We need a disposable tip for 2 to 200 µl air pipettes, for labs that can't risk carrying one sample into the next. Some packs get irradiated after sealing; other users autoclave their own at 121 °C for 20 minutes. Users must see the liquid and judge 10, 50 and 100 µl by eye, within 5%. It meets water, ethanol and bleach. A full charge must stay 5 mm clear of the pipette, and 200 µl should come out in a second at no more than 3 kPa. Expect 0.2 N sideways when touching off, and 0.3 bar if the outlet blocks.

The pipette's nose is the standard cone: flat end 4.75 mm across, widening 0.07 mm on diameter per mm. The standard wants it sealed 7 mm deep with 0.04 mm of interference. The ejector sleeve has a 6 mm bore, rests at least 0.5 mm above a tip seated at 7 mm, and travels 4 mm. Mounting should take under 40 N and ejecting under 25 N, even after someone has stabbed the pipette down with 60 N. People load straight from our rack: 4.85 mm holes at 9 mm pitch, 40 mm free below the tray. Leave at least 1 mm between neighbours. Gloved fingers also pick up loose tips. The tip has to reach 30 mm into a 5.5 mm opening, be no longer than 60 mm overall and weigh under 0.3 g, because it all goes in the bin.

Volume is 140 million a year. We're a clean-room plastics moulder with one press for this, 32 impressions at most and 6,000 hours a year. We can't reliably fill walls under 0.25 mm, and nobody can do handwork on each tip.

---

**What decides the design**

The hard part is the grip. The tip must seal on a rigid cone, yet come off with less than 25 N after a 60 N stab. The other limits are the rack, which fixes where the tip can be wide, and the press: 6,000 h × 3,600 × 32 / 140 million gives 4.9 s a shot. Depths below are measured from the mouth face.

**1. One piece, one material**

A separate soft seal would add a second material near the sample and an assembly step. At 4.9 s a shot with no handwork, I make the tip as one moulding in clear medical polypropylene. It takes water, ethanol and bleach, and melts near 160 °C, well above the autoclave. It is also elastic enough to be its own seal.

**2. Seal on a ring, not on the whole socket**

The obvious socket copies the cone's taper and touches all along it. With a 0.7 mm wall, E = 1,300 MPa and 0.7% hoop strain, the squeeze over 7 mm is 2π × 1,300 × 0.007 × 0.7 × 7 = 280 N. At a friction of 0.2 plus 0.035 for the taper, that takes 66 N to mount, which is too much.

So the socket wall stands back 0.1 mm per side from the standard taper, and one rounded sealing ring at 6.2 mm reaches it, at 4.77 mm diameter. The cone slides freely to 6.4 mm deep, then meets the ring. At 7 mm it has the required 0.04 mm of interference.

**3. Three guide ribs against rocking**

A single ring is a pivot. Three ribs inside the mouth touch the taper at 1 mm deep, 5.2 mm above the ring, and run out into the wall below. A 0.2 N touch at the outlet puts 0.2 × 46.8 / 5.2 = 1.8 N on them; I estimate their preload at 5 N each with the cone fully home, and about half that at 7 mm, to be tested. With only three, the collar can yield by bending between them. A lead-in from 5.6 mm catches the 4.75 mm nose.

**4. A stop, so that ejection does not follow the push**

Without a stop, a 60 N push would wedge the cone until friction balanced it, and ejection would need 60 × 0.165 / 0.235 = 42 N. A flat-topped ring at 7.5 mm, 4.45 mm in the clear, catches the cone's end instead. The depth is set by the ejector: its least gap of 0.5 mm at 7 mm deep is used up at 7.5 mm.

On the stop the interference is 0.075 mm. I estimate the squeeze at 115 N, to be tested. Mounting then takes 115 × 0.235 = 27 N and ejecting 115 × 0.165 = 19 N. The rest of a 60 N push bears on 2.17 mm² of stop at 15 MPa, or 28 MPa if friction carried none of it. Polypropylene yields at about 30 MPa.

**5. A shoulder for the rack, below the socket**

The rack hole is 4.85 mm and the cone inside the tip is 4.75 mm, so the socket cannot pass through the tray. The tip needs a shoulder below the socket. I put it at 16.9 mm, stepping from 5.4 to 4.7 mm. That leaves 36.1 mm below it, enough for the 30 mm reach and within the 40 mm under the tray.

The shoulder's outer edge has only a 0.05 mm radius, because the flat carries the mounting push: 60 N on the ring from 4.85 to 5.3 mm is 17 MPa.

**6. A bore that drains, and marks without ink**

Below the stop ring the bore only narrows, with no ledge to hold a drop: 3.8 mm at the shoulder, then 3.2, 2.7 and 1.6 mm at the marks, and 0.4 mm at the outlet. A full 200 µl stands 14 mm below the mouth, 6.5 mm clear of the seated cone.

The outlet is a compromise. At 0.4 mm, 200 µl in a second leaves at 1.6 m/s, which takes 1.3 kPa plus about 0.4 kPa of friction. At 0.3 mm it would take about 4.9 kPa, over the 3 kPa limit. A wider bore would need a wider end, since the wall there is already at its least, and a larger drop would cling to it, which matters at 2 µl.

Printed marks would add an operation and put ink near the sample. Three small steps in the outside, at 23.6, 31 and 41.8 mm, mark 100, 50 and 10 µl. Each falls toward the outlet, so it leaves the mould freely.

**7. Walls from 0.8 down to 0.25 mm**

The thickest wall is 0.8 mm, just above the shoulder, which suits the short cycle. The liquid cone's wall is 0.5 mm at most. It comes down to about 0.25 mm, the least we can fill, just below the 50 µl mark and again along the last 11 mm. The 0.2 N side touch stresses it most about 6 mm from the outlet: 1.2 N·mm / 0.29 mm³ = 4.1 MPa.

**8. A collar that fingers can hold**

Twelve drop-shaped ribs stand up to 0.15 mm proud of the collar for gloved fingers. They stay within the 6.7 mm rim, which leaves 2.3 mm between neighbours at 9 mm pitch. The rim's flat face reaches 6.4 mm, so the 6 mm ejector sleeve bears on a ring 0.2 mm wide.

**Making it**

- **Process:** injection moulding in 32 impressions, with easy-flowing medical polypropylene and no release agent.
- **Outside:** a one-piece cavity parted at the rim. Below the rim's rounded edge no diameter or rib grows toward the outlet, so there are no slides and no lengthwise seam.
- **Bore:** one polished core, its 0.4 mm end piloted in the cavity so that the slender core stays central.
- **Gates:** two, opposed, in the rim's edge. They balance the side load on the core and keep gate marks off the wetted faces. Melt flows from the collar down to the thin outlet.
- **Release:** a stripper plate pushes on the flat rim. The sealing and stop rings must stretch off the core by 3.7% and 4.1% of their bores. I keep both under 5%, and they hold the tip on the core as the mould opens. They strip while warm; whether they spring back to size is to be tested.
- **Bought parts:** none.

**From press to pack**

1. Mould, and take off by robot.
2. Inspect by camera; leak-test samples.
3. Load into racks or bags and seal the packs.
4. Irradiate the sterile lots.
5. Release on samples, by weighing delivered water.

**Check against the brief**

- **Length under 60 mm:** met, 53 mm.
- **Mass under 0.3 g:** met, 0.25 to 0.26 g (285 mm³ at 0.9 mg/mm³).
- **Least wall 0.25 mm:** met at nominal size only. Any shift of the core thins one side below that, so the outside below the 50 µl mark must grow in diameter by twice the shift the mould allows.
- **Picking up with gloves:** to be tested.
- **Reach of 30 mm into 5.5 mm:** met, at most 4.7 mm across for 36.1 mm.
- **Rack:** met; 0.15 mm of play in the hole, 36.1 mm below the tray's top face, and 2.15 mm between neighbours with the play taken up.
- **Marks within 5%:** the steps stand at 9.85, 49.9 and 100.6 µl at nominal size. At 10 µl, 5% is only 0.25 mm of height, so reading by eye is to be tested.
- **Liquid 5 mm clear:** met, 6.5 mm.
- **Delivery in a second under 3 kPa:** about 1.7 kPa by the sum above, more with a peaked flow profile; to be tested.
- **0.3 bar, outlet blocked:** it pushes the tip off with 0.03 MPa × 17.9 mm² = 0.5 N, against about 10 N of hold when seated at 7 mm (19 × 0.04 / 0.075). The wall holds, at under 0.2 MPa. Leakage at that pressure is to be tested.
- **0.2 N sideways:** strength met, 4.1 MPa against about 30 at yield; rocking to be tested.
- **Seal at 7 mm:** interference 0.04 mm at nominal size; the ring's moulding tolerance has yet to be set against it, and leakage tested.
- **Mounting under 40 N, ejecting under 25 N:** 27 and 19 N at a friction of 0.2; to be tested, as is the stop under the 60 N push, where up to 28 MPa leaves little below yield. Ejection passes 25 N once friction exceeds 0.25; raising the stop to 7.2 mm would move that point to about 0.34.
- **Ejector travel:** met for any sleeve that rests less than 2.9 mm above a tip on the stop, since the tip is free after 1.1 mm of the 4 mm. At the sleeve's lowest rest position there is no gap left above a tip on the stop; the higher stop would leave 0.3 mm.
- **Liquids and autoclave:** liquids met by the material's ratings. The autoclave's heat can shrink the socket, so its fit afterwards is to be tested. Irradiation embrittles ordinary grades; a stabilised one must be chosen and its strength tested.
- **140 million a year:** met only if the 4.9 s cycle holds, with all impressions running and no rejects; a shorter cycle must cover any. To be tested.

**Weak spots and limits**

- On the stop, the ring's bore stretches 0.075 / 4.77 = 1.6%, beyond the 1.2% or so from which polypropylene springs back. The squeeze that remains has to be worked out; with the stop at 7.2 mm the stretch would be 1.1%.
- A cone 0.04 mm oversize raises the squeeze to an estimated 180 N, mounting to 42 N and ejection to 30 N, both over the limits. This stays open: the higher stop would bring them to about 34 and 24 N, the latter too close to pass untested, and the buyer has yet to say how far noses vary.
- A slimmer 2° nose with the same end keeps 0.03 mm of interference at the ring when on the stop (0.01 mm at 7 mm deep) but has 0.15 mm of play at the guide ribs, so it can rock.
- In a tray with 5.8 mm holes the shoulder falls through and the barrel wedges. The tip suits our own rack only.

design.py (build123d, millimetres) builds the pieces and their assembly, and ends with product, the parts list, where each made piece names the folder of its shop programs. Its other words: bodies: what moves as one, the first standing still; order: each copy with the way it comes from, and how far; stands: false if it is held, hung or bolted down; yearly: how many are made in a year; spec: the ratings, loads, sizes and flows of such a product.

FILE: design.py
"""Disposable pipette tip, 2 to 200 microlitres: one moulding in clear polypropylene."""
from build123d import *


# Outside; each Z is a depth below the rim's face
LENGTH, OUTLET_D = 53, 0.9
RIM_D, RIM_H = 6.7, 0.4
COLLAR_Z, COLLAR_END_D = 5.7, 6.15
BAND_Z, BAND_D, BAND_END_D = 7, 6.05, 6.0
KNEE_Z, KNEE_D = 12.5, 5.5
# The shoulder's flat carries the mounting push on the maker's own rack (hole 4.85), so its edge is tight
SHOULDER_Z, SHOULDER_D, NECK_D, SHOULDER_R = 16.9, 5.4, 4.7, 0.05
EDGE_R, STEP_H = 0.15, 0.1
# Volume marks at 100, 50 and 10 microlitres: depth, diameter above the step, diameter below it.
MARKS = [(23.6, 4.2, 4.05), (31, 3.35, 3.2), (41.8, 2.2, 2.1)]
NECK_BORE, MARK_BORES, OUTLET_BORE = 3.8, (3.2, 2.7, 1.6), 0.4

# Drop-shaped ribs: round rods that rise out of the collar's taper; their matt texture is left off
RIBS, RIB_PHASE, RIB_DRAFT = 12, 12, 0.7
RIB_R, RIB_NOSE_Z, RIB_NOSE = 1, 4.3, 2.1

# Socket to the standard "tip 200": "tip cone 200" has 0.04 of press in it when 7 deep
SOCKET_D, SOCKET_TAPER, SOCKET_Z, SEAT_Z, PRESS = 5.2, 0.07, 10, 7, 0.04
MOUTH_D, LEAD_IN = 5.6, 0.5
# Only the crests of the sealing ring and of the guide ribs lie on that taper; the wall stands back from the cone
RELIEF = 0.1  # shallow enough to strip off the core
SEAL_Z, SEAL_W = 6.2, 0.7
# The guide ribs keep the tip from rocking; there are three, so that the collar yields by bending
GUIDES, GUIDE_PHASE, GUIDE_Z, GUIDE_R, GUIDE_DRAFT = 3, RIB_PHASE + 90, 1, 0.6, 0.5
# Stop ring: the cone's end lands on its flat top, and its sloping back strips off the core
STOP_Z, STOP_D, STOP_LAND, STOP_END_Z = 7.5, 4.45, 0.1, 8.1


def socket(z, outward=0):
    """The point (r, z) on the socket's taper, or so far outside it."""
    return (SOCKET_D - SOCKET_TAPER * z) / 2 + outward, z


def drop_rib():
    """One rib: a rod with an elliptic nose, leaning toward the tip's axis for draft."""
    with BuildPart() as rib:
        with BuildSketch(Plane.XZ):
            with BuildLine():
                Polyline((0, RIB_NOSE_Z + RIB_NOSE), (0, RIM_H), (RIB_R, RIM_H), (RIB_R, RIB_NOSE_Z))
                EllipticalCenterArc((0, RIB_NOSE_Z), RIB_R, RIB_NOSE, start_angle=0, arc_size=90)
            make_face()
        revolve(axis=Axis.Z)
    return rib.part.rotate(Axis.Y, -RIB_DRAFT)


def bore():
    """The room inside: relieved socket, sealing ring and stop ring, then down to the outlet without a ledge."""
    with BuildPart() as room:
        with BuildSketch(Plane.XZ):
            with BuildLine():
                above, below = socket(SEAL_Z - SEAL_W / 2, RELIEF), socket(SEAL_Z + SEAL_W / 2, RELIEF)
                stop = (STOP_D / 2, STOP_Z), (STOP_D / 2, STOP_Z + STOP_LAND), socket(STOP_END_Z)
                marks = [(d / 2, mark[0]) for d, mark in zip(MARK_BORES, MARKS)]
                Polyline((0, LENGTH), (0, 0), socket(0, RELIEF), above)
                ThreePointArc(above, socket(SEAL_Z), below)
                Polyline(below, socket(STOP_Z, RELIEF), *stop, socket(SOCKET_Z), (NECK_BORE / 2, SHOULDER_Z),
                         *marks, (OUTLET_BORE / 2, LENGTH), (0, LENGTH))
            make_face()
        revolve(axis=Axis.Z)

        # Guide ribs: highest at the mouth, they run out in the wall above the sealing ring
        with PolarLocations(socket(GUIDE_Z)[0] + GUIDE_R, GUIDES, GUIDE_PHASE):
            with Locations(Location((0, 0, GUIDE_Z), (0, -GUIDE_DRAFT, 0))):
                Cylinder(GUIDE_R, 2 * (COLLAR_Z - GUIDE_Z), mode=Mode.SUBTRACT)

        # Lead-in, which runs on over the ribs' ends
        slope = (MOUTH_D / 2 - socket(LEAD_IN, RELIEF)[0]) / LEAD_IN
        Cone(MOUTH_D / 2, MOUTH_D / 2 - slope * COLLAR_Z, COLLAR_Z, align=(Align.CENTER, Align.CENTER, Align.MIN))
    return room.part


def make_tip():
    rib, room = drop_rib(), bore()
    with BuildPart() as tip:
        # Rim, collar, barrel, rack shoulder and stepped liquid cone
        with BuildSketch(Plane.XZ) as outside:
            rim, shoulder = (RIM_D / 2, 0), (SHOULDER_D / 2, SHOULDER_Z)
            marks = [p for z, above, below in MARKS for p in ((above / 2, z), (below / 2, z + STEP_H))]
            Polygon((0, 0), rim, (RIM_D / 2, RIM_H), (COLLAR_END_D / 2, COLLAR_Z),
                    (BAND_D / 2, COLLAR_Z + STEP_H), (BAND_END_D / 2, BAND_Z), (KNEE_D / 2, KNEE_Z),
                    shoulder, (NECK_D / 2, SHOULDER_Z), *marks, (OUTLET_D / 2, LENGTH), (0, LENGTH), align=None)
            fillet(outside.vertices().sort_by_distance(rim)[0], EDGE_R)
            fillet(outside.vertices().sort_by_distance(shoulder)[0], SHOULDER_R)
        revolve(axis=Axis.Z)

        with PolarLocations(RIM_D / 2 - RIB_R, RIBS, RIB_PHASE):
            add(rib)

        add(room, mode=Mode.SUBTRACT)
    return tip.part


AXIS_H = RIM_D / 2
TOUCH_Z = SEAT_Z - PRESS / SOCKET_TAPER  # where the cone first meets ring and ribs; on the stop its press is 0.075
GRAMS = 0.25
# Ring and ribs squeeze a rigid cone on the stop with GRIP_N; what the hand pushes beyond MOUNT_N goes into the stop
GRIP_N, FRICTION, PUSH_N = 115, 0.2, 36
MOUNT_N, EJECT_N = GRIP_N * (FRICTION + SOCKET_TAPER / 2), GRIP_N * (FRICTION - SOCKET_TAPER / 2)
GIVE = 0.02  # of the stop ring and of the rim, under those forces

if __name__ == "__main__":
    assembly = Compound(children=[
        Location((0, 0, AXIS_H), (0, 90, 0)) * make_tip(),  # Tip-1
    ])

product = {
    "name": "Pipette tip, 200 microlitres",
    "yearly": 140_000_000,
    # Sterile lots are irradiated in their pack; pack and irradiation are left out
    "pieces": {"Tip": {"folder": "tip", "material": "PP medical", "finish": "clear"}},
    "bodies": {"tip": ["Tip-1"]},
    "order": [{"put": ["Tip-1"]}],
    "stands": False,  # held on a pipette's cone, or hung in a rack
    "spec": {
        "size": [LENGTH, RIM_D, RIM_D],
        "grams": GRAMS,
        "mates": [["Tip-1", "tip 200"]],
        "wetted": ["Tip-1"],
        "meets": ["water", "ethanol", "bleach", "autoclave"],
        "range_c": [4, 121],
        # 200 microlitres in one second
        "flows": [{"of": "water", "bar": 0.03, "in": [LENGTH - 0.5, 0, AXIS_H], "out": [LEAD_IN, 0, AXIS_H],
                   "bore": OUTLET_BORE}],
        # Touching off on a vessel's wall; blowing out against a blocked outlet
        "loads": [{"on": "Tip-1", "newtons": 0.2, "way": [0, 0, 1], "at": [LENGTH, 0, AXIS_H]},
                  {"in": "Tip-1", "bar": 0.3}],
        "acts": [
            {"act": "lift", "mate": "bench", "from": 0, "to": 40, "grip": "Tip-1", "at": [RIB_NOSE_Z, 0, AXIS_H],
             "by": ["weight"], "curve": [[0, GRAMS / 100], [40, GRAMS / 100]], "source": "worked"},
            # The hand holds the pipette: the rack bears the push on, the ejector pushes the rim.
            {"act": "tip on", "mate": "tip cone 200", "from": 0, "to": STOP_Z, "grip": "Tip-1",
             "at": [RIB_NOSE_Z, 0, AXIS_H], "by": ["taper"],
             "curve": [[0, 0], [TOUCH_Z, 0], [STOP_Z - GIVE, MOUNT_N], [STOP_Z, PUSH_N]], "source": "worked"},
            {"act": "tip eject", "mate": "tip cone 200", "from": 0, "to": STOP_Z, "grip": "Tip-1",
             "at": [0, 0, AXIS_H + (MOUTH_D + RIM_D) / 4], "by": ["taper"],
             "curve": [[0, 0], [GIVE, EJECT_N], [STOP_Z - TOUCH_Z, 0], [STOP_Z, 0]], "source": "worked"},
        ],
    },
}
